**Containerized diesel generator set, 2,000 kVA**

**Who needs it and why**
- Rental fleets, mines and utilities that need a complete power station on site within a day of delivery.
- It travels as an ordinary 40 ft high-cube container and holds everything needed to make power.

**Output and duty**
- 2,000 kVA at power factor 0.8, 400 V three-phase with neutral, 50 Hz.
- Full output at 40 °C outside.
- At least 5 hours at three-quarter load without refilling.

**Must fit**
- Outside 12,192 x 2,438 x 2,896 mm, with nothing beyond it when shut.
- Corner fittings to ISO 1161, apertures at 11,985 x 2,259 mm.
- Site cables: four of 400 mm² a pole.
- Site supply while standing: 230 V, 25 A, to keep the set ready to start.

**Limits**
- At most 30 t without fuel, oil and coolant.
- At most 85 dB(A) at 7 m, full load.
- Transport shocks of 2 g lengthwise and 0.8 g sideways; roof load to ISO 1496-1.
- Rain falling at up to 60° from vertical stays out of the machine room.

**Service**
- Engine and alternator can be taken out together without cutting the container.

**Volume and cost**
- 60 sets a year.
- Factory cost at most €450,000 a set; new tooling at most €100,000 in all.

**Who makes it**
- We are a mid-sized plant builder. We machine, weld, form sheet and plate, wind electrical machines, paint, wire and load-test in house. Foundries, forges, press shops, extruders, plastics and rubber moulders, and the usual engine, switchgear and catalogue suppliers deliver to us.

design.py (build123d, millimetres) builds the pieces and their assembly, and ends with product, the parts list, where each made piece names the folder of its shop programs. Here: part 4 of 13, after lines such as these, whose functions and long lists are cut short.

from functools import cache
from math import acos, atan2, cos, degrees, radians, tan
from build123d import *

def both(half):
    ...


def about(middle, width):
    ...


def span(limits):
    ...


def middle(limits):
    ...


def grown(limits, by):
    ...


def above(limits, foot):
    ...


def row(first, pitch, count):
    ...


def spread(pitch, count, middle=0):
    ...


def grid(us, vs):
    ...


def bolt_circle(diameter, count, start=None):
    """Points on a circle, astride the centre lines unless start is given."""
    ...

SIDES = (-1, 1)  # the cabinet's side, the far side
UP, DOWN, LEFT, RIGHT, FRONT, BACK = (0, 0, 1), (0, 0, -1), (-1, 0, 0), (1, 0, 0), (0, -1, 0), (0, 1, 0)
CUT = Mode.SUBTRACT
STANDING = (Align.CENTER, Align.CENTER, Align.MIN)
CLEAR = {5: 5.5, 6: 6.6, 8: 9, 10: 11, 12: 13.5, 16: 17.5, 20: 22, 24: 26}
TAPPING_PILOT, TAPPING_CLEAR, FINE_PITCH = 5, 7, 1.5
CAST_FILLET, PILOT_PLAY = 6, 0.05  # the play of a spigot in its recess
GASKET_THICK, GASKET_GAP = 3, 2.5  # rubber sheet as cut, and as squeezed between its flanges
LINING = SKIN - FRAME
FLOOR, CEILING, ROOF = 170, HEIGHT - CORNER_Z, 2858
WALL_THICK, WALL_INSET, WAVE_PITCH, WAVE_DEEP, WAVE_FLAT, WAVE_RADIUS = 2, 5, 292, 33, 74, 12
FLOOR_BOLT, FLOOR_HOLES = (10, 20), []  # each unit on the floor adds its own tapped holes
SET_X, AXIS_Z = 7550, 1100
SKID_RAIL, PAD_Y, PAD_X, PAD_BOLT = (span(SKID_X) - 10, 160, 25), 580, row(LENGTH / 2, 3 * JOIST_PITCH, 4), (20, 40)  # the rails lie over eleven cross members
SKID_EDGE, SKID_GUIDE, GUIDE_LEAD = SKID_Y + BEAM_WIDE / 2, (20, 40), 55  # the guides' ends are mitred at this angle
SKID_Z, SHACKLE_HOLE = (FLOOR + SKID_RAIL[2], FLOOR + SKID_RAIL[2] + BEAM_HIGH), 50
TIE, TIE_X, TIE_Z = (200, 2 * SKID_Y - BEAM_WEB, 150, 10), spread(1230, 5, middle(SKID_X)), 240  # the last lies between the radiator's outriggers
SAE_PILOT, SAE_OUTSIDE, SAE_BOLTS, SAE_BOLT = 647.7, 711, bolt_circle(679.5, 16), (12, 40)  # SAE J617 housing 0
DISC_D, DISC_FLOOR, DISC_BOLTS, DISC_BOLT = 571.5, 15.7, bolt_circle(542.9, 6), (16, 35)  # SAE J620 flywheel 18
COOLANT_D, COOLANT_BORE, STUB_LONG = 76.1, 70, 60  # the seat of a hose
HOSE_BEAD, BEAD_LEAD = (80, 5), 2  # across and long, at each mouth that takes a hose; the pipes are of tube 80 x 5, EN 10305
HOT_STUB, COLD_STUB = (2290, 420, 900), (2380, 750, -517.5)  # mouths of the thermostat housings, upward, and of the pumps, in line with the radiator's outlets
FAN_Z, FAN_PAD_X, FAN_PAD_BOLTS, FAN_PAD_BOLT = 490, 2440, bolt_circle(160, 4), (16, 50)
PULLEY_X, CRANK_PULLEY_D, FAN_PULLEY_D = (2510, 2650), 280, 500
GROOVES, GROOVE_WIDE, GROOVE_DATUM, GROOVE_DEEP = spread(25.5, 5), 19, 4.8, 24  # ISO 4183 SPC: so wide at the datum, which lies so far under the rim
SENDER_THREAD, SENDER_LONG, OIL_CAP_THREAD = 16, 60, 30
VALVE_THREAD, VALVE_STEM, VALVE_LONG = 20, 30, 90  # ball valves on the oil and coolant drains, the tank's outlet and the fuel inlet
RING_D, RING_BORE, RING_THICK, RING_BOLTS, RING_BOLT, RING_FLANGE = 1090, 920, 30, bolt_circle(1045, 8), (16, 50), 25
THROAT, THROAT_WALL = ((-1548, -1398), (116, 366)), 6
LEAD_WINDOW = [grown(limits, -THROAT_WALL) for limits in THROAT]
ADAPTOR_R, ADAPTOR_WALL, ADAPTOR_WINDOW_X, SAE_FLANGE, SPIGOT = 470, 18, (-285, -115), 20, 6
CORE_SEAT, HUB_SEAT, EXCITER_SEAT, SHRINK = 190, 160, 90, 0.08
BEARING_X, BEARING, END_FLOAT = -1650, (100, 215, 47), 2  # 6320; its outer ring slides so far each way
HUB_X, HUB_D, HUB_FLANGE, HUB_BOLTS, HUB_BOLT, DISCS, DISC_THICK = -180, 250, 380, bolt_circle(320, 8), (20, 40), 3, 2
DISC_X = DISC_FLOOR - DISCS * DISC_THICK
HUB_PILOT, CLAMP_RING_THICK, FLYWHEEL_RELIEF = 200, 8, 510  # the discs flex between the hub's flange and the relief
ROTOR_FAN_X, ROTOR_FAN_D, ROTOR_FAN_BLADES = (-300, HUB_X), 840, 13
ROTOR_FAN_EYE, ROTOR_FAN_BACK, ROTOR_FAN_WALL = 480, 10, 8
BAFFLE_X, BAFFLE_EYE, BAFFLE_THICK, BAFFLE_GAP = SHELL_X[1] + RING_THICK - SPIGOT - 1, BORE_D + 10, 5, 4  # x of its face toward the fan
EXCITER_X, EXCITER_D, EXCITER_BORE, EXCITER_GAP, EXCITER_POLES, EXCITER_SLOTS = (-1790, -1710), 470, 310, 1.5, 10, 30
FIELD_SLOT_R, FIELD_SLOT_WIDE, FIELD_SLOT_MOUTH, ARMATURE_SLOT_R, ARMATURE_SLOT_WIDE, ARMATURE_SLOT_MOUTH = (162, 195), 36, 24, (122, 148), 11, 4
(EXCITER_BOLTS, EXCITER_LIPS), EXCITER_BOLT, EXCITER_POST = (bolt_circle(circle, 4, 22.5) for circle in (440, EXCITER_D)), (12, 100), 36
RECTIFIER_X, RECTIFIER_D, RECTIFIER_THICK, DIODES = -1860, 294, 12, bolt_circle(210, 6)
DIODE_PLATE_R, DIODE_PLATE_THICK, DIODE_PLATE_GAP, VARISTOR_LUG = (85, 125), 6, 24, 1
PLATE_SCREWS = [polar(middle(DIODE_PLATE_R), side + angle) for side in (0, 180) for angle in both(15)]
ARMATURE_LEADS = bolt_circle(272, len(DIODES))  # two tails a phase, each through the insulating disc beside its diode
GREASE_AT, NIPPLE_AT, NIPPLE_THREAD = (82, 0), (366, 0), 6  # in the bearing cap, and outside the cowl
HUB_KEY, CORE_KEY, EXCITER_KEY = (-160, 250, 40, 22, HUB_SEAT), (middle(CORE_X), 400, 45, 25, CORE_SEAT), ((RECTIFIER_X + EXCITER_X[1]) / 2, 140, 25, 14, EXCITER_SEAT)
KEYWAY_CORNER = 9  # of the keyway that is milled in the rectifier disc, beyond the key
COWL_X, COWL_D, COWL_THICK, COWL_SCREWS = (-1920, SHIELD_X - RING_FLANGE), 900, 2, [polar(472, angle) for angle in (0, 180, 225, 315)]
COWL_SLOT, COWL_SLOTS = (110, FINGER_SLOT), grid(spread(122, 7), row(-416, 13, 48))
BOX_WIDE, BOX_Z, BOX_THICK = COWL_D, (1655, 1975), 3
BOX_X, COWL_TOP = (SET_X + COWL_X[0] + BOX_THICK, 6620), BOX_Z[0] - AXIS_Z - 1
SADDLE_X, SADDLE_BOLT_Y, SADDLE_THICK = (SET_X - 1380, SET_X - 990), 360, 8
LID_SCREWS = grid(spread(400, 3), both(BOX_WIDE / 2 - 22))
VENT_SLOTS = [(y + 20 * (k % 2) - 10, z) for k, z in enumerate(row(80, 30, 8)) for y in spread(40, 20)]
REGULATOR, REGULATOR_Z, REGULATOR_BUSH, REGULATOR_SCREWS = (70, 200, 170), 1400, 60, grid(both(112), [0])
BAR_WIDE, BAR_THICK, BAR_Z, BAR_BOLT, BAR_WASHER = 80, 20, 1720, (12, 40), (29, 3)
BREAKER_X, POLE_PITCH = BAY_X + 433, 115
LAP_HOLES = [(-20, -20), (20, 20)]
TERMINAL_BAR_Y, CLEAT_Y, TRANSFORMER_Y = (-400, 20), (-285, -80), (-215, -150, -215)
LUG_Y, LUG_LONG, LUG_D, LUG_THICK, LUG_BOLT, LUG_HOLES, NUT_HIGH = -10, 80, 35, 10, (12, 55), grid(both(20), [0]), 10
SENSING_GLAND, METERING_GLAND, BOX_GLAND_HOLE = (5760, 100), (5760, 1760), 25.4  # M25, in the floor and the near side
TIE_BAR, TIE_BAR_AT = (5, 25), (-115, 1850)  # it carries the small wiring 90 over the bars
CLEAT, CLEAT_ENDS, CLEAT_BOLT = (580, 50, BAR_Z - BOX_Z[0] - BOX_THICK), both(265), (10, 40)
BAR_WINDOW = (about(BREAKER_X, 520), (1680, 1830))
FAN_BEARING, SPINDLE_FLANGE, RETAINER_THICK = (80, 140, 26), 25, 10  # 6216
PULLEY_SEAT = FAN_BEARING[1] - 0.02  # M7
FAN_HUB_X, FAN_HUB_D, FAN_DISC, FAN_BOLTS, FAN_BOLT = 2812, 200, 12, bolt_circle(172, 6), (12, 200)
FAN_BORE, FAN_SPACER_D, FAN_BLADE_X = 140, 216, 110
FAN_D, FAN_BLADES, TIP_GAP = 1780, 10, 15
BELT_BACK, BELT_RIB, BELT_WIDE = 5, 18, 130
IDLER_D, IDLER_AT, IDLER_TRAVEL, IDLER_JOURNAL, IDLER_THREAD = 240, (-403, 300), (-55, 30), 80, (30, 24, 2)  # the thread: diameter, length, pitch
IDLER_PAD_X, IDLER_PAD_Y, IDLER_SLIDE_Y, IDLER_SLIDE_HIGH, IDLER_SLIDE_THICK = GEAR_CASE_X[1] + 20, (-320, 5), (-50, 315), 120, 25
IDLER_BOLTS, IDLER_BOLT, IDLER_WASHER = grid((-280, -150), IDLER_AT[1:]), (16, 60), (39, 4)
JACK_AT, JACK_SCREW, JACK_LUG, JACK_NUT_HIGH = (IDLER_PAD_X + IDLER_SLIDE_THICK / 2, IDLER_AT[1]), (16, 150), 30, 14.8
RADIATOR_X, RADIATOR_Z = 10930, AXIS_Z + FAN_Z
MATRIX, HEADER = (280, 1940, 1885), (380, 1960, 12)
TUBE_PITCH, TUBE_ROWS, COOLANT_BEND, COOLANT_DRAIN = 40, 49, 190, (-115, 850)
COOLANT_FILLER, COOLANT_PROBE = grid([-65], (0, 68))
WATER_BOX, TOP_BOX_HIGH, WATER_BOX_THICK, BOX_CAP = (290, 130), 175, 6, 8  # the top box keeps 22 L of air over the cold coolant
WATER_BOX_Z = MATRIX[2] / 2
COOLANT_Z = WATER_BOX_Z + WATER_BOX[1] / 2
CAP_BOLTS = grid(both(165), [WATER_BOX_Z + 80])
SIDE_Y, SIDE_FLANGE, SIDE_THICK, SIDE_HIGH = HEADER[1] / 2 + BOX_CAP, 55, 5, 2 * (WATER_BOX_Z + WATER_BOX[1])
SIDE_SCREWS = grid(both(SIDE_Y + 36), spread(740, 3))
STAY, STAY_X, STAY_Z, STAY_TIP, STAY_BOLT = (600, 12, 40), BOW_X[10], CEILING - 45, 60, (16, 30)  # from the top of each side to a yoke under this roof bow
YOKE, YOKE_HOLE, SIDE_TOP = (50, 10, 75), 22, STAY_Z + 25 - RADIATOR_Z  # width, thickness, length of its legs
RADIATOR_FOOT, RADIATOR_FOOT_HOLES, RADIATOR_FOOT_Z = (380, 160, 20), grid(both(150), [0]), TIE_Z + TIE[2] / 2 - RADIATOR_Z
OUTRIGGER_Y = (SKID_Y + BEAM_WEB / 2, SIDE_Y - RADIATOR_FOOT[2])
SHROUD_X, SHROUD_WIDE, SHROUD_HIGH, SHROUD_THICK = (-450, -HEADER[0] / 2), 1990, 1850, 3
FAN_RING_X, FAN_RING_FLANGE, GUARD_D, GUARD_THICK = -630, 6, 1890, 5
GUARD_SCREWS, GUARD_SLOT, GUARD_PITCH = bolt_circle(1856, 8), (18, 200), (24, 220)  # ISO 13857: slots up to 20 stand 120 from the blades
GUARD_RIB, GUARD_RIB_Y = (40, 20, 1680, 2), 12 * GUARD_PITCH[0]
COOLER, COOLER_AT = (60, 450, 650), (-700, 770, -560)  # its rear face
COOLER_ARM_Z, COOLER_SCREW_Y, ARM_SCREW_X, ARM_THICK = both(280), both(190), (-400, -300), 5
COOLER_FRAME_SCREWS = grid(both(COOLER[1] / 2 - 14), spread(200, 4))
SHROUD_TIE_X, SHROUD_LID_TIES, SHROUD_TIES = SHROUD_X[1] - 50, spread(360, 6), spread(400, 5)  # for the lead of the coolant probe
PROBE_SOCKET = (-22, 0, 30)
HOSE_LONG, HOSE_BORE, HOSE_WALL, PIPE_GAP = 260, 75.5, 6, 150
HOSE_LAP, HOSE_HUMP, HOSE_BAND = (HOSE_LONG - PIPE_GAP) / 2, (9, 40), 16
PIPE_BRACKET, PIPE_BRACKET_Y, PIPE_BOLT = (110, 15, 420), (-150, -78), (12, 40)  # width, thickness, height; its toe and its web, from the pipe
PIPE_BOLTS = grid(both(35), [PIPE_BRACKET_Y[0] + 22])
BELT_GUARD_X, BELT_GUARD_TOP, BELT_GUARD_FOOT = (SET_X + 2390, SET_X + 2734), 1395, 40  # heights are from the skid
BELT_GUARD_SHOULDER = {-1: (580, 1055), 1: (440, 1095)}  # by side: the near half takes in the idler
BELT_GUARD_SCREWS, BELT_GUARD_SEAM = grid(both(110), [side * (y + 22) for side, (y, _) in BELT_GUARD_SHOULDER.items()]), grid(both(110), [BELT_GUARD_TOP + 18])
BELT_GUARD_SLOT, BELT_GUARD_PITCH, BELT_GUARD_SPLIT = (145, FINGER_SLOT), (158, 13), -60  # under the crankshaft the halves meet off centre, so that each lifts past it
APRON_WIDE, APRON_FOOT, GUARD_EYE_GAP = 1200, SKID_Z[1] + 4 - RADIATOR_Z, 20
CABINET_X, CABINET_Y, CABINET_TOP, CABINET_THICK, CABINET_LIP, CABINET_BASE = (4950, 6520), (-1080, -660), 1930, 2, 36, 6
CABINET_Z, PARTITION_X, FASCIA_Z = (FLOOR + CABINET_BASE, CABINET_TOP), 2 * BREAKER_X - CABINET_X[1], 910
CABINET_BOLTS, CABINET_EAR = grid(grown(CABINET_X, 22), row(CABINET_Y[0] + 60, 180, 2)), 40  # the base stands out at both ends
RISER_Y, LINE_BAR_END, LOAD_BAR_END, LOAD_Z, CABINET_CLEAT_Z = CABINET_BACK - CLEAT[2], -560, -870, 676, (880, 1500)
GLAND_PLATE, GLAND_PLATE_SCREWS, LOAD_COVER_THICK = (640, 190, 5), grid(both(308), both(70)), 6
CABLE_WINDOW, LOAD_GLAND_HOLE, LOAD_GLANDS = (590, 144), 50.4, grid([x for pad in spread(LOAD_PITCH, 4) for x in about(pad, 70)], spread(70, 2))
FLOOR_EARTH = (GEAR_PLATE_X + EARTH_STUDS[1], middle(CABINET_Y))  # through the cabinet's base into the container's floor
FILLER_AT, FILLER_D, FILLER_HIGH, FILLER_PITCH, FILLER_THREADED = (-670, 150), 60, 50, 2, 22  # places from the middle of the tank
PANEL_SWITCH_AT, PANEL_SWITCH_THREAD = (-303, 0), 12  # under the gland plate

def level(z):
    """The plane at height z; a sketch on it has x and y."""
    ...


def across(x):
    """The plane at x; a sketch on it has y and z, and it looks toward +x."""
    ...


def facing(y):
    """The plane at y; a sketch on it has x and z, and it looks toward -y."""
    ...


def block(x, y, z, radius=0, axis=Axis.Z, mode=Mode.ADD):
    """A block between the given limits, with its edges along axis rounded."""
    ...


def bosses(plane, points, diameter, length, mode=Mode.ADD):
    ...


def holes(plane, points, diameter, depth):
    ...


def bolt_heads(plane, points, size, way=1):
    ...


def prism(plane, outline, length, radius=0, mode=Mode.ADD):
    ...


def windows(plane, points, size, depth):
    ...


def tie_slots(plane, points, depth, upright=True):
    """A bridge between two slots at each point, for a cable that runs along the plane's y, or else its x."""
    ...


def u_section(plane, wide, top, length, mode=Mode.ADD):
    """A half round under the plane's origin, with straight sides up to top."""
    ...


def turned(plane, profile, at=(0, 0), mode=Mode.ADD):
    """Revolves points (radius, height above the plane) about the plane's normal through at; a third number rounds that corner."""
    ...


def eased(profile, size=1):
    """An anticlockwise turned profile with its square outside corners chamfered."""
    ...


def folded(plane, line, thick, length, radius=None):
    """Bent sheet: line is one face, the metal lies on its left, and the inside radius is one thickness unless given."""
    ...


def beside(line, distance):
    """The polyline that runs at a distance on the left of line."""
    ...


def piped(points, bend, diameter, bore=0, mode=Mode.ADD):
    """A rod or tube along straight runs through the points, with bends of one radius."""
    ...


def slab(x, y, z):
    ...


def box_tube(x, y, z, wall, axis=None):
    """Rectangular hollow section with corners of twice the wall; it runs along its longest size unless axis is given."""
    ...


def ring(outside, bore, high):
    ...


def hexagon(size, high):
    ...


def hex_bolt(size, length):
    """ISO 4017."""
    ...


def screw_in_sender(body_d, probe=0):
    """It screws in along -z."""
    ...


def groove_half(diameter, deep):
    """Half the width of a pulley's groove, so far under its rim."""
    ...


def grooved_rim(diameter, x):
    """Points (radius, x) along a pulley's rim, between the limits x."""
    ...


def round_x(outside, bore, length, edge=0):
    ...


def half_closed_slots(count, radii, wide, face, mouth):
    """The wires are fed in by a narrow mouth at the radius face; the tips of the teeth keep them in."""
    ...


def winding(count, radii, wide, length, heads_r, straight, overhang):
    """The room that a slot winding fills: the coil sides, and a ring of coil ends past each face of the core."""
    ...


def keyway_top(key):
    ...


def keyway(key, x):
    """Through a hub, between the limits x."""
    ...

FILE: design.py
def make_rotor_fan():
    """A shrouded wheel of ductile iron: it grows with the shaft, so its shrink fit holds when hot."""
    wide, rim, eye = span(ROTOR_FAN_X), ROTOR_FAN_D / 2, ROTOR_FAN_EYE / 2
    back, shroud = wide - ROTOR_FAN_BACK, BAFFLE_X + BAFFLE_GAP - ROTOR_FAN_X[0]
    with BuildPart() as part:
        turned(across(0), [(HUB_SEAT / 2, 1), (HUB_SEAT / 2 + 1, 0), (112, 0), (116, back, 2 * CAST_FILLET), (rim, back), (rim, wide), (HUB_SEAT / 2, wide)])
        with BuildSketch(across(back)):
            with PolarLocations((rim + eye) / 2, ROTOR_FAN_BLADES):
                SlotOverall(rim - eye - 4, ROTOR_FAN_BACK)
        extrude(amount=shroud + ROTOR_FAN_WALL - back)
        with Locations((shroud, 0, 0)):
            add(round_x(ROTOR_FAN_D, ROTOR_FAN_EYE, ROTOR_FAN_WALL))
        keyway(HUB_KEY, (0, wide))
    return part.part


def make_coupling_hub():
    """Its spigot centres the rotor in the discs."""
    long, pilot, nose = DISC_X - HUB_X, (HUB_PILOT - PILOT_PLAY) / 2, DISC_FLOOR + SPIGOT - HUB_X
    with BuildPart() as part:
        turned(across(0), eased([(HUB_SEAT / 2, 0), (HUB_D / 2, 0), (HUB_D / 2, long - 40), (HUB_FLANGE / 2, long - 40), (HUB_FLANGE / 2, long), (pilot, long), (pilot, nose), (HUB_SEAT / 2, nose)]))
        holes(across(long), HUB_BOLTS, HUB_BOLT[0], -40)
        keyway(HUB_KEY, (0, nose))
    return part.part


def make_coupling_disc():
    """SAE 18."""
    with BuildPart() as part:
        add(round_x(DISC_D - 0.1, HUB_PILOT, DISC_THICK))
        holes(across(0), HUB_BOLTS, HUB_BOLT[0] + 0.5, DISC_THICK)
        holes(across(0), DISC_BOLTS, CLEAR[DISC_BOLT[0]], DISC_THICK)
    return part.part


def make_disc_clamp_ring():
    with BuildPart() as part:
        add(round_x(HUB_FLANGE, HUB_PILOT + 1, CLAMP_RING_THICK))
        holes(across(0), HUB_BOLTS, CLEAR[HUB_BOLT[0]], CLAMP_RING_THICK)
    return part.part


def bearing_ring(bearing, outer):
    """The balls are drawn as a rib of the outer ring, which runs in the inner ring's groove."""
    bore, outside, wide = bearing
    play = 0.05 * outer
    race, (low, high) = (bore + 0.32 * (outside - bore)) / 2 + play, about(wide / 2, wide / 2 - 2 * play)
    groove, seat = race - 0.04 * (outside - bore), (outside if outer else bore) / 2
    with BuildPart() as part:
        turned(level(0), [(seat, 0), (race, 0), (race, low), (groove, low), (groove, high), (race, high), (race, wide), (seat, wide)])
    return part.part


def make_rotor_bearing_inner():
    return bearing_ring(BEARING, False)


def make_rotor_bearing_outer():
    return bearing_ring(BEARING, True)


def make_exciter_field_core():
    with BuildPart() as part:
        add(round_x(EXCITER_D, EXCITER_BORE, span(EXCITER_X)))
        extrude(half_closed_slots(EXCITER_POLES, FIELD_SLOT_R, FIELD_SLOT_WIDE, EXCITER_BORE / 2, FIELD_SLOT_MOUTH), span(EXCITER_X), mode=CUT)
        holes(across(0), EXCITER_BOLTS, CLEAR[EXCITER_BOLT[0]], span(EXCITER_X))
    return part.part


def make_exciter_field_winding():
    return winding(EXCITER_POLES, FIELD_SLOT_R, FIELD_SLOT_WIDE, span(EXCITER_X), (160, 198), 4, 32)


def make_exciter_armature_core():
    with BuildPart() as part:
        add(round_x(EXCITER_BORE - 2 * EXCITER_GAP, EXCITER_SEAT, span(EXCITER_X)))
        extrude(half_closed_slots(EXCITER_SLOTS, ARMATURE_SLOT_R, ARMATURE_SLOT_WIDE, EXCITER_BORE / 2, ARMATURE_SLOT_MOUTH), span(EXCITER_X), mode=CUT)
        keyway(EXCITER_KEY, (0, span(EXCITER_X)))
    return part.part


def make_exciter_armature_winding():
    return winding(EXCITER_SLOTS, ARMATURE_SLOT_R, ARMATURE_SLOT_WIDE, span(EXCITER_X), (116, 150), 6, 30)


def make_rectifier_disc():
    """It shares the exciter's key, and a circlip holds its hub against the armature, whose six tails pass through it."""
    long = EXCITER_X[0] - RECTIFIER_X
    with BuildPart() as part:
        turned(across(0), eased([(EXCITER_SEAT / 2, 0), (RECTIFIER_D / 2, 0), (RECTIFIER_D / 2, RECTIFIER_THICK), (70, RECTIFIER_THICK), (70, long), (EXCITER_SEAT / 2, long)]))
        holes(across(0), DIODES + ARMATURE_LEADS, CLEAR[10], RECTIFIER_THICK)
        holes(across(0), PLATE_SCREWS, 8, RECTIFIER_THICK)
        block((0, long), both(EXCITER_KEY[2] / 2), (0, keyway_top(EXCITER_KEY) + KEYWAY_CORNER), KEYWAY_CORNER, Axis.X, CUT)
    return part.part


def make_diode_plate():
    """One pole of the bridge: it cools three diodes and takes one field lead."""
    with BuildPart() as part:
        add(round_x(2 * DIODE_PLATE_R[1], 2 * DIODE_PLATE_R[0], DIODE_PLATE_THICK))
        block((0, DIODE_PLATE_THICK), both(RECTIFIER_D), (-RECTIFIER_D, DIODE_PLATE_GAP / 2), mode=CUT)
        holes(across(0), DIODES, 8, DIODE_PLATE_THICK)
        holes(across(0), PLATE_SCREWS, CLEAR[8], DIODE_PLATE_THICK)
    return part.part


def make_varistor():
    """Its lugs lie under the screws of both diode plates."""
    y, z = PLATE_SCREWS[1]
    with BuildPart() as part:
        block((-14, 0), about(y, 30), both(z - 10), 3, Axis.X)
        block((-VARISTOR_LUG, 0), about(y, 16), both(z + 8), 3, Axis.X)
        holes(across(0), PLATE_SCREWS, CLEAR[8], -VARISTOR_LUG)
    return part.part


def make_diode():
    with BuildPart() as part:
        prism(level(0), bolt_circle(22, 6), 7)
        turned(level(0), [(0, -11), (4, -11), (4, 7), (8, 7), (8, 16), (3, 16), (3, 26), (0, 26)])
    return part.part


def make_cowl_band():
    """Its sides rise to the terminal box, whose floor closes it."""
    long = span(COWL_X) - 2 * COWL_THICK
    with BuildPart() as part:
        u_section(across(0), COWL_D, COWL_TOP, long)
        u_section(across(0), COWL_D - 2 * COWL_THICK, COWL_TOP, long, CUT)
    return part.part


def make_cowl_flange():
    with BuildPart() as part:
        u_section(across(0), COWL_D + 80, COWL_TOP, COWL_THICK)
        holes(across(0), [(0, 0)], COWL_D - 20, COWL_THICK)
        holes(across(0), RING_BOLTS, 44, COWL_THICK)
        holes(across(0), COWL_SCREWS, CLEAR[8], COWL_THICK)
    return part.part


def make_cowl_face():
    """It is left blank before the diodes and round the grease nipple."""
    def reach(y, z, way):
        return Vector(max(abs(y) + way * COWL_SLOT[0] / 2, 0), z).length

    regulator = [(0, REGULATOR_Z - AXIS_Z)]
    slots_at = [(y, z) for y, z in COWL_SLOTS if reach(y, z, -1) > RECTIFIER_D / 2 and reach(y, min(z, 0), 1) < COWL_D / 2 - 15 and reach(y - NIPPLE_AT[0], z, -1) > 20]
    with BuildPart() as part:
        u_section(across(0), COWL_D, COWL_TOP, COWL_THICK)
        windows(across(0), slots_at, COWL_SLOT, COWL_THICK)
        holes(across(0), placed_holes(REGULATOR_SCREWS, regulator), TAPPING_PILOT, COWL_THICK)
        holes(across(0), regulator, REGULATOR_BUSH, COWL_THICK)
        holes(across(0), [NIPPLE_AT], CLEAR[8], COWL_THICK)
    return part.part


def make_voltage_regulator():
    """Its leads come in by a bush that passes through the cowl."""
    with BuildPart() as part:
        block((-REGULATOR[0], 0), both(REGULATOR[1] / 2), both(REGULATOR[2] / 2), 8, Axis.X)
        block((-3, 0), both(REGULATOR[1] / 2 + 22), both(25))
        add(round_x(REGULATOR_BUSH - 2, REGULATOR_BUSH - 16, 12, 2))
        holes(across(0), REGULATOR_SCREWS, TAPPING_CLEAR, -3)
    return part.part


def make_ring_bolt():
    return hex_bolt(*RING_BOLT)


def make_housing_bolt():
    return hex_bolt(*SAE_BOLT)


def make_disc_bolt():
    return hex_bolt(*DISC_BOLT)


def make_hub_bolt():
    return hex_bolt(*HUB_BOLT)


def make_exciter_bolt():
    return hex_bolt(*EXCITER_BOLT)


def make_short_bolt():
    return hex_bolt(*FLOOR_BOLT)


# ---------------------------------------------------------------- Terminal box


def box_bolts():
    return grid([x + 45 for x in SADDLE_X], both(SADDLE_BOLT_Y))


def make_terminal_box():
    half, high, start = BOX_WIDE / 2, span(BOX_Z), BOX_X[0]
    with BuildPart() as part:
        folded(across(0), [(40 - half, high), (-half, high), (-half, 0), (half, 0), (half, high), (half - 40, high)], BOX_THICK, span(BOX_X))
        block(above(LEAD_WINDOW[0], start - SET_X), LEAD_WINDOW[1], (0, BOX_THICK), THROAT_WALL, mode=CUT)
        holes(level(0), lowered([SENSING_GLAND], 0, start), BOX_GLAND_HOLE, BOX_THICK)
        holes(facing(-half), lowered([METERING_GLAND], BOX_Z[0], start), BOX_GLAND_HOLE, -BOX_THICK)
        block(above(BAR_WINDOW[0], start), (-half, BOX_THICK - half), above(BAR_WINDOW[1], BOX_Z[0]), 10, Axis.Y, CUT)
        holes(level(0), [(x - start, y) for x, y in box_bolts() + grid(above(CLEAT_ENDS, -BREAKER_X), CLEAT_Y)], CLEAR[FLOOR_BOLT[0]], BOX_THICK)
        holes(level(high), [(x + span(BOX_X) / 2, y) for x, y in LID_SCREWS], 6, -BOX_THICK)
    return part.part


def box_end(vents):
    with BuildPart() as part:
        with BuildSketch(across(0)):
            RectangleRounded(BOX_WIDE, span(BOX_Z), 2 * BOX_THICK, align=(Align.CENTER, Align.MIN))
            if vents:
                with Locations(*vents):
                    Rectangle(26, 11, mode=CUT)
        extrude(amount=BOX_THICK)
    return part.part


def make_vented_box_end():
    return box_end(VENT_SLOTS)


def make_plain_box_end():
    return box_end([])


def make_box_lid():
    with BuildPart() as part:
        block(both(span(BOX_X) / 2 + BOX_THICK), both(BOX_WIDE / 2), (0, BOX_THICK), 5)
        holes(level(0), LID_SCREWS, CLEAR[6], BOX_THICK)
    return part.part


def make_tie_bar():
    return slab(span(BOX_X), *TIE_BAR)


def make_bar_cleat():
    with BuildPart() as part:
        Box(*CLEAT, align=STANDING)
        holes(level(0), grid(CLEAT_ENDS, [0]), FLOOR_BOLT[0], 25)
        holes(level(CLEAT[2]), grid(spread(POLE_PITCH, 4), [0]), CLEAT_BOLT[0], -25)
    return part.part


def make_terminal_bar():
    with BuildPart() as part:
        block(both(BAR_WIDE / 2), TERMINAL_BAR_Y, (0, BAR_THICK))
        holes(level(0), grid([0], CLEAT_Y) + lowered(LUG_HOLES, -LUG_Y), CLEAR[LUG_BOLT[0]], BAR_THICK)
        holes(level(0), [(x, y + TERMINAL_BAR_Y[0] + BAR_WIDE / 2) for x, y in LAP_HOLES], BAR_BOLT[0], BAR_THICK)
    return part.part


def make_lead_lug():
    """It takes two leads; its palm is as wide as the bar."""
    with BuildPart() as part:
        block(both(BAR_WIDE / 2), (-25, 35), (0, LUG_THICK))
        bosses(facing(LUG_LONG), lowered(LUG_HOLES, -LUG_D / 2 - 0.5), LUG_D, 50)
        holes(level(0), LUG_HOLES, 13, LUG_THICK)
    return part.part


def lug_taps():
    return (level(LUG_THICK), LUG_HOLES, LUG_BOLT[0], NUT_HIGH)


def make_lower_lead_lug():
    with BuildPart() as part:
        add(make_lead_lug())
        bosses(level(LUG_THICK), LUG_HOLES, BAR_WASHER[0], NUT_HIGH)
        holes(*lug_taps())
    return part.part


def make_lug_bolt():
    return washer_bolt(LUG_BOLT, BAR_WASHER)


def make_current_transformer():
    """Window 82 x 22; its own two screws clamp it to the bar."""
    with BuildPart() as part:
        block(both(66), both(22), about(BAR_THICK / 2, 84), 14, Axis.Y)
        block(both(BAR_WIDE / 2 + 1), both(22), (0, BAR_THICK + 2), mode=CUT)
        bosses(level(BAR_THICK), grid(both(20), [0]), 10, 3)
    return part.part


def washer_bolt(bolt, washer):
    """With a captive lock washer, drawn pressed flat."""
    with BuildPart() as part:
        with Locations((0, 0, washer[1])):
            add(hex_bolt(*bolt))
        bosses(level(0), [(0, 0)], *washer)
    return part.part


def make_bar_bolt():
    return washer_bolt(BAR_BOLT, BAR_WASHER)


def make_cleat_bolt():
    return hex_bolt(*CLEAT_BOLT)

# ---------------------------------------------------------------- Fan drive: its axis is x


def make_fan_spindle():
    (shoulder, end), seat = above(PULLEY_X, FAN_PAD_X), FAN_BEARING[0] / 2
    with BuildPart() as part:
        turned(across(0), eased([(0, 0), (100, 0), (100, SPINDLE_FLANGE), (52, SPINDLE_FLANGE), (47, shoulder), (seat, shoulder), (seat, end - 1), (0, end - 1)]))
        holes(across(0), FAN_PAD_BOLTS, CLEAR[FAN_PAD_BOLT[0]], SPINDLE_FLANGE)
        holes(across(end), [(0, 0)], HUB_BOLT[0], -40)
    return part.part


def make_fan_bearing_inner():
    return bearing_ring(FAN_BEARING, False)


def make_fan_bearing_outer():
    return bearing_ring(FAN_BEARING, True)


def make_bearing_spacer():
    return round_x(94, FAN_BEARING[0] + 0.5, span(PULLEY_X) - 2 * FAN_BEARING[2], 0.5)


def make_bearing_retainer():
    return round_x(94, CLEAR[HUB_BOLT[0]], RETAINER_THICK)


def make_fan_pulley():
    wide, seat, deep, hub, rim = span(PULLEY_X), PULLEY_SEAT / 2, FAN_BEARING[2], FAN_HUB_D / 2 + 5, FAN_PULLEY_D / 2 - GROOVE_DEEP - 16
    web, pilot = about(wide / 2, 24), (FAN_HUB_D - PILOT_PLAY) / 2
    with BuildPart() as part:
        turned(across(0), [(seat, 1), (seat + 1, 0), (hub, 0), (hub + 3, web[0], CAST_FILLET), (rim - 3, web[0], CAST_FILLET), (rim, 0), *grooved_rim(FAN_PULLEY_D, (0, wide)), (rim, wide),
                           (rim - 3, web[1], CAST_FILLET), (hub + 3, web[1], CAST_FILLET), (hub, wide - SPIGOT - 2), (pilot, wide - SPIGOT - 2), (pilot, wide - 1), (pilot - 1, wide),
                           (seat + 1, wide), (seat, wide - 1), (seat, wide - deep), (seat - 6, wide - deep), (seat - 6, deep), (seat, deep)])
        holes(across(wide), FAN_BOLTS, FAN_BOLT[0], -32)
    return part.part


def make_fan_spacer():
    """Its recess is centred on the pulley's hub, and its spigot centres the fan."""
    long, bore, spigot = FAN_HUB_X - PULLEY_X[1], FAN_BEARING[1] / 2 - 6, (FAN_BORE - PILOT_PLAY) / 2
    with BuildPart() as part:
        turned(across(0), eased([(bore, 0), (FAN_HUB_D / 2, 0), (FAN_HUB_D / 2, -SPIGOT), (FAN_SPACER_D / 2, -SPIGOT), (FAN_SPACER_D / 2, long), (spigot, long), (spigot, long + SPIGOT), (bore, long + SPIGOT)]))
        holes(across(0), FAN_BOLTS, CLEAR[FAN_BOLT[0]], long)
    return part.part


def idler_slots():
    return [y - IDLER_AT[0] + middle(IDLER_TRAVEL) for y, _ in IDLER_BOLTS]


def make_idler_slide():
    """The idler's axis is x. Two bolts clamp it to the engine's pad, once the jack screw has pushed it out."""
    with BuildPart() as part:
        block((0, IDLER_SLIDE_THICK), IDLER_SLIDE_Y, both(IDLER_SLIDE_HIGH / 2))
        with BuildSketch(across(0)):
            with Locations(*grid(idler_slots(), [0])):
                SlotCenterToCenter(span(IDLER_TRAVEL), CLEAR[IDLER_BOLT[0]])
        extrude(amount=IDLER_SLIDE_THICK, mode=CUT)
        holes(across(0), [(0, 0)], IDLER_THREAD[0], IDLER_SLIDE_THICK)
    return part.part


def make_idler_stud():
    """It screws in along -z."""
    (start, end), (size, long, _), journal = grown(above(PULLEY_X, IDLER_PAD_X + IDLER_SLIDE_THICK), 0.1), IDLER_THREAD, IDLER_JOURNAL / 2 - 0.05
    with BuildPart() as part:
        prism(level(0), bolt_circle(80, 6), 20)
        turned(level(0), [(0, -long), (size / 2, -long), (size / 2, 0), (30, 0), (30, start - 8), (48, start - 8), (48, start), (journal, start), (journal, end), (48, end), (48, end + 8), (0, end + 8)])
    return part.part


def make_idler_pulley():
    wide = span(PULLEY_X)
    with BuildPart() as part:
        turned(across(0), [(IDLER_JOURNAL / 2, 0), *grooved_rim(IDLER_D, (0, wide)), (IDLER_JOURNAL / 2, wide)])
    return part.part


def make_idler_bolt():
    return washer_bolt(IDLER_BOLT, IDLER_WASHER)


def make_jack_screw():
    return hex_bolt(*JACK_SCREW)


def make_jack_nut():
    """ISO 4032."""
    with BuildPart() as part:
        add(hexagon(JACK_SCREW[0], JACK_NUT_HIGH))
        holes(level(0), [(0, 0)], JACK_SCREW[0], JACK_NUT_HIGH)
    return part.part


def make_fan_belt():
    """A banded belt of five ribs, about the crankshaft; the ribs are drawn square"""
    wheels = [(Vector(0, 0), CRANK_PULLEY_D / 2), (Vector(0, FAN_Z), FAN_PULLEY_D / 2), (Vector(IDLER_AT), IDLER_D / 2)]
    strands = list(zip(wheels, wheels[1:] + wheels))
    leaves = [degrees(atan2((b - a).Y, (b - a).X) - acos((r - s) / (b - a).length)) for (a, r), (b, s) in strands]  # where the belt leaves each wheel

    def loop(offset):
        def on(wheel, angle):
            return wheel[0] + Vector(polar(wheel[1] + offset, angle))

        with BuildSketch(across(0)) as sketch:
            with BuildLine():
                for (wheel, following), start, end in zip(strands, leaves[-1:] + leaves, leaves):
                    ThreePointArc(on(wheel, start), on(wheel, start + (end - start) % 360 / 2), on(wheel, end))
                    Line(on(wheel, end), on(following, end))
            make_face()
        return sketch.sketch

    rib = groove_half(FAN_PULLEY_D, BELT_RIB)
    with BuildPart() as part:
        extrude(loop(BELT_BACK) - loop(0), BELT_WIDE / 2, both=True)
        for x in GROOVES:
            extrude(Pos(x, 0, 0) * (loop(1) - loop(-BELT_RIB)), rib, both=True)
    return part.part


def make_fan():
    """It turns about -x with the engine: the top blade moves toward +y with its leading edge on the engine's side, and drives the air toward +x."""
    with BuildPart() as blade:
        for radius, chord, pitch in ((200, 190, 38), (FAN_D / 2 - 10, 250, 22)):
            with BuildSketch(level(radius)):
                with Locations((FAN_BLADE_X, 0)):
                    Polygon((-chord / 2, 0), (0, -4), (chord / 2, 0), (0, 14), align=None, rotation=90 + pitch)
        loft(ruled=True)
    with BuildPart() as part:
        turned(across(0), [(FAN_BORE / 2, 0), (250, 0), (250, FAN_BLADE_X + 75), (195, FAN_BLADE_X + 75), (195, FAN_DISC), (FAN_BORE / 2, FAN_DISC)])
        with Locations(*[Rot(a, 0, 0) for a in row(0, 360 / FAN_BLADES, FAN_BLADES)]):
            add(blade.part)
        holes(across(0), FAN_BOLTS, CLEAR[FAN_BOLT[0]], FAN_DISC)
    return part.part


def make_fan_bolt():
    return hex_bolt(*FAN_BOLT)


# ---------------------------------------------------------------- Radiator


def make_radiator_core():
    with BuildPart() as part:
        with GridLocations(0, TUBE_PITCH, 1, TUBE_ROWS):
            Box(MATRIX[0], 20, MATRIX[2] - 2 * HEADER[2])
        with Locations(*[(0, 0, z) for z in both((MATRIX[2] - HEADER[2]) / 2)]):
            Box(*HEADER)
        with GridLocations(0, TUBE_PITCH, 1, TUBE_ROWS):
            Box(MATRIX[0] - 20, 6, MATRIX[2], mode=CUT)
    return part.part


def water_box(high, stub_y):
    """A channel whose edges are welded to the core's tube plate at z = 0; the pipes enter from -x."""
    inner, top = WATER_BOX[0] / 2 - WATER_BOX_THICK, high - WATER_BOX_THICK
    with BuildPart() as part:
        folded(facing(HEADER[1] / 2), [(-inner, 0), (-inner, top), (inner, top), (inner, 0)], WATER_BOX_THICK, HEADER[1])
        holes(across(-WATER_BOX[0] / 2), grid(both(stub_y), [COOLANT_Z - WATER_BOX_Z]), COOLANT_BORE, WATER_BOX_THICK)
    return part.part


def make_top_water_box():
    with BuildPart() as part:
        add(water_box(TOP_BOX_HIGH, HOT_STUB[1]))
        holes(level(TOP_BOX_HIGH), [COOLANT_FILLER], FILLER_D - 12, -WATER_BOX_THICK)
        holes(level(TOP_BOX_HIGH), [COOLANT_PROBE], SENDER_THREAD, -WATER_BOX_THICK)
    return part.part


def make_bottom_water_box():
    with BuildPart() as part:
        add(water_box(WATER_BOX[1], COLD_STUB[1]))
        holes(level(WATER_BOX[1]), [COOLANT_DRAIN], VALVE_THREAD, -WATER_BOX_THICK)
    return part.part


def water_box_end(high):
    """It laps the ends of the box and of the tube plate, and is welded to both all round."""
    with BuildPart() as part:
        block(both(HEADER[0] / 2), (0, BOX_CAP), (-HEADER[2], high))
        holes(facing(0), lowered(CAP_BOLTS, WATER_BOX_Z), FLOOR_BOLT[0], -BOX_CAP)
    return part.part


def make_water_box_end():
    return water_box_end(WATER_BOX[1])


def make_tall_water_box_end():
    return water_box_end(TOP_BOX_HIGH)


def hose_seat_cuts():
    """Radius and depth from the mouth: the lead-in, and the neck that leaves a bead for the hose's bands to sit behind."""
    rim, neck = HOSE_BEAD[0] / 2 + 1, COOLANT_D / 2
    return [[(rim, -1), (rim, BEAD_LEAD + 1), (rim - BEAD_LEAD - 2, -1)], [(rim, HOSE_BEAD[1]), (rim, STUB_LONG), (neck, STUB_LONG), (neck, HOSE_BEAD[1])]]


def beaded_tube(long):
    with BuildPart() as part:
        add(round_x(HOSE_BEAD[0], COOLANT_BORE, long))
        for cut in hose_seat_cuts():
            turned(across(0), cut, mode=CUT)
    return part.part


def make_coolant_stub():
    return beaded_tube(2 * STUB_LONG)


def make_skid_outrigger():
    return box_tube(TIE[0], span(OUTRIGGER_Y), *TIE[2:])


def make_radiator_foot():
    """The end plate of an outrigger: the radiator stands on its side channels, and its boxes hang free."""
    with BuildPart() as part:
        Box(*RADIATOR_FOOT, align=STANDING)
        holes(level(0), RADIATOR_FOOT_HOLES, PAD_BOLT[0], RADIATOR_FOOT[2])
    return part.part


def make_radiator_side():
    half, foot = HEADER[0] / 2, RADIATOR_FOOT_Z - RADIATOR_FOOT[1] / 2
    with BuildPart() as part:
        folded(level(foot), [(-half, SIDE_FLANGE), (-half, 0), (half, 0), (half, SIDE_FLANGE)], SIDE_THICK, SIDE_TOP - foot)
        holes(facing(0), lowered(RADIATOR_FOOT_HOLES, -RADIATOR_FOOT_Z), CLEAR[PAD_BOLT[0]], -SIDE_THICK)
        holes(facing(0), [(x, side * z) for x, z in CAP_BOLTS for side in SIDES], CLEAR[FLOOR_BOLT[0]], -SIDE_THICK)
        holes(across(-half), [(y - SIDE_Y, z) for y, z in SIDE_SCREWS if y > 0], 8, HEADER[0])
        holes(facing(0), [(0, MATRIX[2] / 2 - 100)], SHACKLE_HOLE, -SIDE_THICK)
    return part.part


def make_radiator_stay():
    """Its mitred tip finds the yoke as the set slides in. It takes 8 kN at 2 g lengthwise."""
    long, thick, high = STAY
    with BuildPart() as part:
        prism(level(-high / 2), [(thick * tan(radians(GUIDE_LEAD)) - STAY_TIP, -thick / 2), (long - STAY_TIP, -thick / 2), (long - STAY_TIP, thick / 2), (-STAY_TIP, thick / 2)], high)
        holes(facing(thick / 2), [(0, 0)], STAY_BOLT[0], thick)
    return part.part


def make_stay_yoke():
    (wide, thick, leg), half = YOKE, SIDE_Y - STAY[1]
    with BuildPart() as part:
        folded(across(-wide / 2), [(half, -leg), (half, 0), (-half, 0), (-half, -leg)], thick, wide, 1.2 * thick)
        holes(facing(half), [(0, STAY_Z - CEILING)], YOKE_HOLE, 2 * half)
    return part.part


def make_stay_bolt():
    return washer_bolt(STAY_BOLT, IDLER_WASHER)


def make_fan_shroud():
    (front, back), half, flange = SHROUD_X, SHROUD_WIDE / 2 - SHROUD_THICK, SIDE_Y + SIDE_FLANGE
    with BuildPart() as part:
        folded(level(-SHROUD_HIGH / 2), [(back, -flange), (back, -half), (front + SHROUD_THICK, -half), (front + SHROUD_THICK, half), (back, half), (back, flange)], SHROUD_THICK, SHROUD_HIGH)
        holes(across(front), [(0, 0)], FAN_D + 2 * TIP_GAP, SHROUD_THICK)
        holes(across(back), SIDE_SCREWS, CLEAR[8], -SHROUD_THICK)
        holes(facing(SHROUD_WIDE / 2), grid(ARM_SCREW_X, above(COOLER_ARM_Z, -COOLER_AT[2])), 6, SHROUD_THICK)
        tie_slots(facing(-SHROUD_WIDE / 2), grid([SHROUD_TIE_X], SHROUD_TIES), -SHROUD_THICK)
    return part.part


def make_shroud_lid():
    with BuildPart() as part:
        Box(span(SHROUD_X) - 2, SHROUD_WIDE, SHROUD_THICK, align=STANDING)
        tie_slots(level(0), grid([SHROUD_TIE_X - middle(SHROUD_X) + 1], SHROUD_LID_TIES), SHROUD_THICK)
    return part.part


def make_fan_ring():
    return round_x(FAN_D + 2 * (TIP_GAP + SHROUD_THICK), FAN_D + 2 * TIP_GAP, SHROUD_X[0] - FAN_RING_X)


def make_fan_ring_flange():
    """Its apron reaches down to the skid, and closes the belt guard's end under the fan guard."""
    with BuildPart() as part:
        bosses(across(0), [(0, 0)], GUARD_D, FAN_RING_FLANGE)
        block((0, FAN_RING_FLANGE), both(APRON_WIDE / 2), (APRON_FOOT, 0))
        holes(across(0), [(0, 0)], FAN_D + 2 * TIP_GAP, FAN_RING_FLANGE)
        holes(across(0), GUARD_SCREWS, 8, FAN_RING_FLANGE)
    return part.part


def make_fan_guard():
    """One of two halves: upright slots in eight tiers."""
    (wide, long), (pitch, tier), eye, rim = GUARD_SLOT, GUARD_PITCH, FAN_SPACER_D / 2 + GUARD_EYE_GAP, FAN_D / 2 + 5
    with BuildPart() as part:
        with BuildSketch(across(0)):
            Circle(GUARD_D / 2)
            Circle(eye, mode=CUT)
            with Locations((1, 0)):
                Rectangle(GUARD_D, GUARD_D, align=(Align.MAX, Align.CENTER), mode=CUT)
            openings = []
            for y, z in grid(row(pitch, pitch, 36), row(tier / 2, tier, 4)):
                low, high = max(z - long / 2, round(max((eye + 25) ** 2 - y * y, 0) ** 0.5)), min(z + long / 2, round((rim ** 2 - y * y) ** 0.5))
                if high - low > wide and y != GUARD_RIB_Y:
                    openings += [Pos(y, side * (low + high) / 2) * Face.make_rect(wide, high - low) for side in SIDES]
            add(openings, mode=CUT)
        extrude(amount=GUARD_THICK)
        holes(across(0), GUARD_SCREWS, CLEAR[8], GUARD_THICK)
    return part.part


def make_fan_guard_rib():
    return box_tube(*GUARD_RIB)


def cooler_taps():
    return (across(0), grid(COOLER_SCREW_Y, COOLER_ARM_Z), 6, -12)


def make_fuel_cooler():
    with BuildPart() as part:
        block((-COOLER[0], 0), both(COOLER[1] / 2), both(COOLER[2] / 2))
        with GridLocations(0, 16, 1, 22):
            Box(2 * COOLER[0], 7, COOLER[2] - 70, mode=CUT)
        bosses(level(-COOLER[2] / 2), grid([-COOLER[0] / 2], both(150)), 28, -40)
        bolt_heads(across(-COOLER[0]), COOLER_FRAME_SCREWS, 8, -1)
        holes(*cooler_taps())
    return part.part


def make_cooler_arm():
    (x, y, _), side = COOLER_AT, SHROUD_WIDE / 2
    with BuildPart() as part:
        folded(level(-25), [(x + ARM_THICK, y - COOLER[1] / 2), (x + ARM_THICK, side), (ARM_SCREW_X[1] + 25, side)], ARM_THICK, 50)
        holes(across(x), grid(above(COOLER_SCREW_Y, -y), [0]), CLEAR[6], ARM_THICK)
        holes(facing(side), grid(ARM_SCREW_X, [0]), CLEAR[6], -ARM_THICK)
    return part.part


def stub_mouth():
    return RADIATOR_X - WATER_BOX[0] / 2 - 2 * STUB_LONG


def top_pipe_run():
    rise, run = FAN_Z + COOLANT_Z - HOT_STUB[2] - PIPE_GAP, stub_mouth() - PIPE_GAP - SET_X - HOT_STUB[0]
    return [(0, 0, 0), (0, 0, rise), (run, 0, rise)]


def make_top_coolant_pipe():
    start, _, end = top_pipe_run()
    with BuildPart() as part:
        piped(top_pipe_run(), COOLANT_BEND, HOSE_BEAD[0], COOLANT_BORE)
        for cut in hose_seat_cuts():
            turned(Plane(start, z_dir=UP), cut, mode=CUT)
            turned(Plane(end, z_dir=LEFT), cut, mode=CUT)
    return part.part


def make_pipe_bracket():
    """Welded round the top pipe, which is the z axis, it takes the coolant's thrust to the thermostat housing."""
    (wide, thick, high), (toe, web) = PIPE_BRACKET, PIPE_BRACKET_Y
    with BuildPart() as part:
        folded(across(-wide / 2), [(toe, 0), (web, 0), (web, high), (0, high)], thick, wide, 1.25 * thick)
        holes(level(high), [(0, 0)], HOSE_BEAD[0], thick)
        holes(level(0), PIPE_BOLTS, CLEAR[PIPE_BOLT[0]], thick)
    return part.part


def make_pipe_bolt():
    return hex_bolt(*PIPE_BOLT)


def make_bottom_coolant_pipe():
    """Welded to the bottom water box."""
    return beaded_tube(RADIATOR_X - WATER_BOX[0] / 2 - SET_X - COLD_STUB[0] - PIPE_GAP)


def make_coolant_hose():
    """Two humps take the engine's movement, and two bands at each end hold it behind the bead."""
    bore, bead, (rise, hump) = HOSE_BORE / 2, (HOSE_BORE + HOSE_BEAD[0] - COOLANT_D) / 2, HOSE_HUMP
    foot, crest = HOSE_LAP - HOSE_BEAD[1], (HOSE_LONG - hump) / 2 - 8
    half = [(bore, 0), (bore, foot - 3), (bead, foot), (bead, HOSE_LAP), (bore, HOSE_LAP + 6), (bore, crest - hump / 2), (bore + rise, crest, 12), (bore, crest + hump / 2)]
    inside = half + [(r, HOSE_LONG - z, *blend) for r, z, *blend in half[::-1]]
    bands = row(6, HOSE_BAND + 4, 2)
    with BuildPart() as part:
        turned(level(0), [(r + HOSE_WALL, *rest) for r, *rest in inside] + inside[::-1])
        with Locations(*[(0, 0, z) for start in bands for z in (start, HOSE_LONG - HOSE_BAND - start)]):
            add(ring(COOLANT_D + 2 * HOSE_WALL + 3, COOLANT_D + HOSE_WALL, HOSE_BAND))
    return part.part


def belt_guard_line(side):
    """The inside of one half of the guard, from its foot on the skid up to the seam."""
    y, z = BELT_GUARD_SHOULDER[side]
    return [(side * u, v) for u, v in ((y + BELT_GUARD_FOOT, 0), (y, 0), (y, z), (160, BELT_GUARD_TOP), (0, BELT_GUARD_TOP), (0, BELT_GUARD_TOP + 32))]


def belt_guard(side, seam_hole):
    """Each half comes off sideways, over the coolant pipe; the fan draws air through its slots."""
    line, (along, pitch) = belt_guard_line(side), BELT_GUARD_PITCH
    with BuildPart() as part:
        folded(across(-span(BELT_GUARD_X) / 2), line[::-side], WALL_THICK, span(BELT_GUARD_X))
        for start, end in ((Vector(0, *a), Vector(0, *b)) for a, b in zip(line[1:3], line[2:4])):
            face = Plane((start + end) / 2, RIGHT, Vector(RIGHT).cross(end - start)).offset(-WALL_THICK)
            windows(face, grid(spread(along, 2), spread(pitch, int((end - start).length / pitch) - 3)), BELT_GUARD_SLOT, 2 * WALL_THICK)
        holes(level(0), [(x, y) for x, y in BELT_GUARD_SCREWS if y * side > 0], CLEAR[8], WALL_THICK)
        holes(facing(0), BELT_GUARD_SEAM, seam_hole, -side * WALL_THICK)
    return part.part


def make_near_belt_guard():
    return belt_guard(-1, TAPPING_CLEAR)


def make_far_belt_guard():
    return belt_guard(1, TAPPING_PILOT)


def belt_guard_end(side):
    """It stands a finger slot off the gear case, which covers its window for the crankshaft and the pads. Its foot is folded in as the guard's floor."""
    window = lowered([(0, -140), (260, -140), (330, -40), (330, 400), (150, 620), (0, 620)], SKID_Z[1] - AXIS_Z)
    wide, relief = BELT_GUARD_SHOULDER[side][0] - 1, 3 * WALL_THICK
    with BuildPart() as part:
        prism(across(0), [window[0], (BELT_GUARD_SPLIT, window[0][1]), (BELT_GUARD_SPLIT, 0), *beside(belt_guard_line(side)[1:-1], -side * WALL_THICK)], -WALL_THICK)
        block((-WALL_THICK, 0), both(SKID_EDGE), (0, relief), mode=CUT)
        folded(facing(max(side * wide, BELT_GUARD_SPLIT)), [(-WALL_THICK, 2 * relief), (-WALL_THICK, 0), (span(BELT_GUARD_X), 0)], WALL_THICK, wide - side * BELT_GUARD_SPLIT)
        prism(across(0), [(side * y, z) for y, z in window], -WALL_THICK, mode=CUT)
    return part.part


def make_near_belt_guard_end():
    return belt_guard_end(-1)


def make_far_belt_guard_end():
    return belt_guard_end(1)


def make_bulkhead():
    """One of two halves that close the room round the radiator."""
    with BuildPart() as part:
        block((0, WALL_THICK), (1, LINING - 4), (FLOOR + 2 - RADIATOR_Z, CEILING - 4 - RADIATOR_Z))
        block((0, WALL_THICK), (0, SIDE_Y), both(MATRIX[2] / 2), mode=CUT)
        holes(across(0), SIDE_SCREWS, CLEAR[8], WALL_THICK)
    return part.part


def make_radiator_cap():
    return filler_cap(False)


def make_coolant_probe():
    """Its head swivels, so that the socket looks toward -x and the lead stays under the ceiling."""
    with BuildPart() as part:
        add(screw_in_sender(22, probe=60))
        bosses(across(0), [PROBE_SOCKET[1:]], 18, PROBE_SOCKET[0])
    return part.part


# ---------------------------------------------------------------- Cabinet


def make_cabinet_base():
    with BuildPart() as part:
        Box(span(CABINET_X) + 2 * CABINET_EAR, span(CABINET_Y) + 8, CABINET_BASE, align=STANDING)
        holes(level(0), lowered([*CABINET_BOLTS, FLOOR_EARTH], middle(CABINET_Y), middle(CABINET_X)), CLEAR[FLOOR_BOLT[0]], CABINET_BASE)
    return part.part


def make_load_cover():
    """It closes the cabinet before the load bars; the origin is the middle of its window."""
    with BuildPart() as part:
        block(both(CABINET_X[1] - BREAKER_X), above((CABINET_Z[0] + 2, FASCIA_Z - 2), LOAD_Z), (0, LOAD_COVER_THICK), 4)
        block(both(CABLE_WINDOW[0] / 2), both(CABLE_WINDOW[1] / 2), (0, LOAD_COVER_THICK), 10, mode=CUT)
        bosses(level(0), [PANEL_SWITCH_AT], 2.5 * PANEL_SWITCH_THREAD, LOAD_COVER_THICK)
        holes(level(0), GLAND_PLATE_SCREWS, 6, LOAD_COVER_THICK)
        holes(level(0), [PANEL_SWITCH_AT], PANEL_SWITCH_THREAD, LOAD_COVER_THICK)
    return part.part


def gland_sheet(thick):
    with BuildPart() as part:
        block(both(GLAND_PLATE[0] / 2), both(GLAND_PLATE[1] / 2), (0, thick), 6)
        holes(level(0), GLAND_PLATE_SCREWS, CLEAR[6], thick)
    return part.part


def make_gland_plate():
    with BuildPart() as part:
        add(gland_sheet(GLAND_PLATE[2]))
        holes(level(0), LOAD_GLANDS, LOAD_GLAND_HOLE, GLAND_PLATE[2])
    return part.part


def make_gland_membrane():
    """It seals the plate, and is pierced on site for each cable."""
    return gland_sheet(GASKET_THICK)
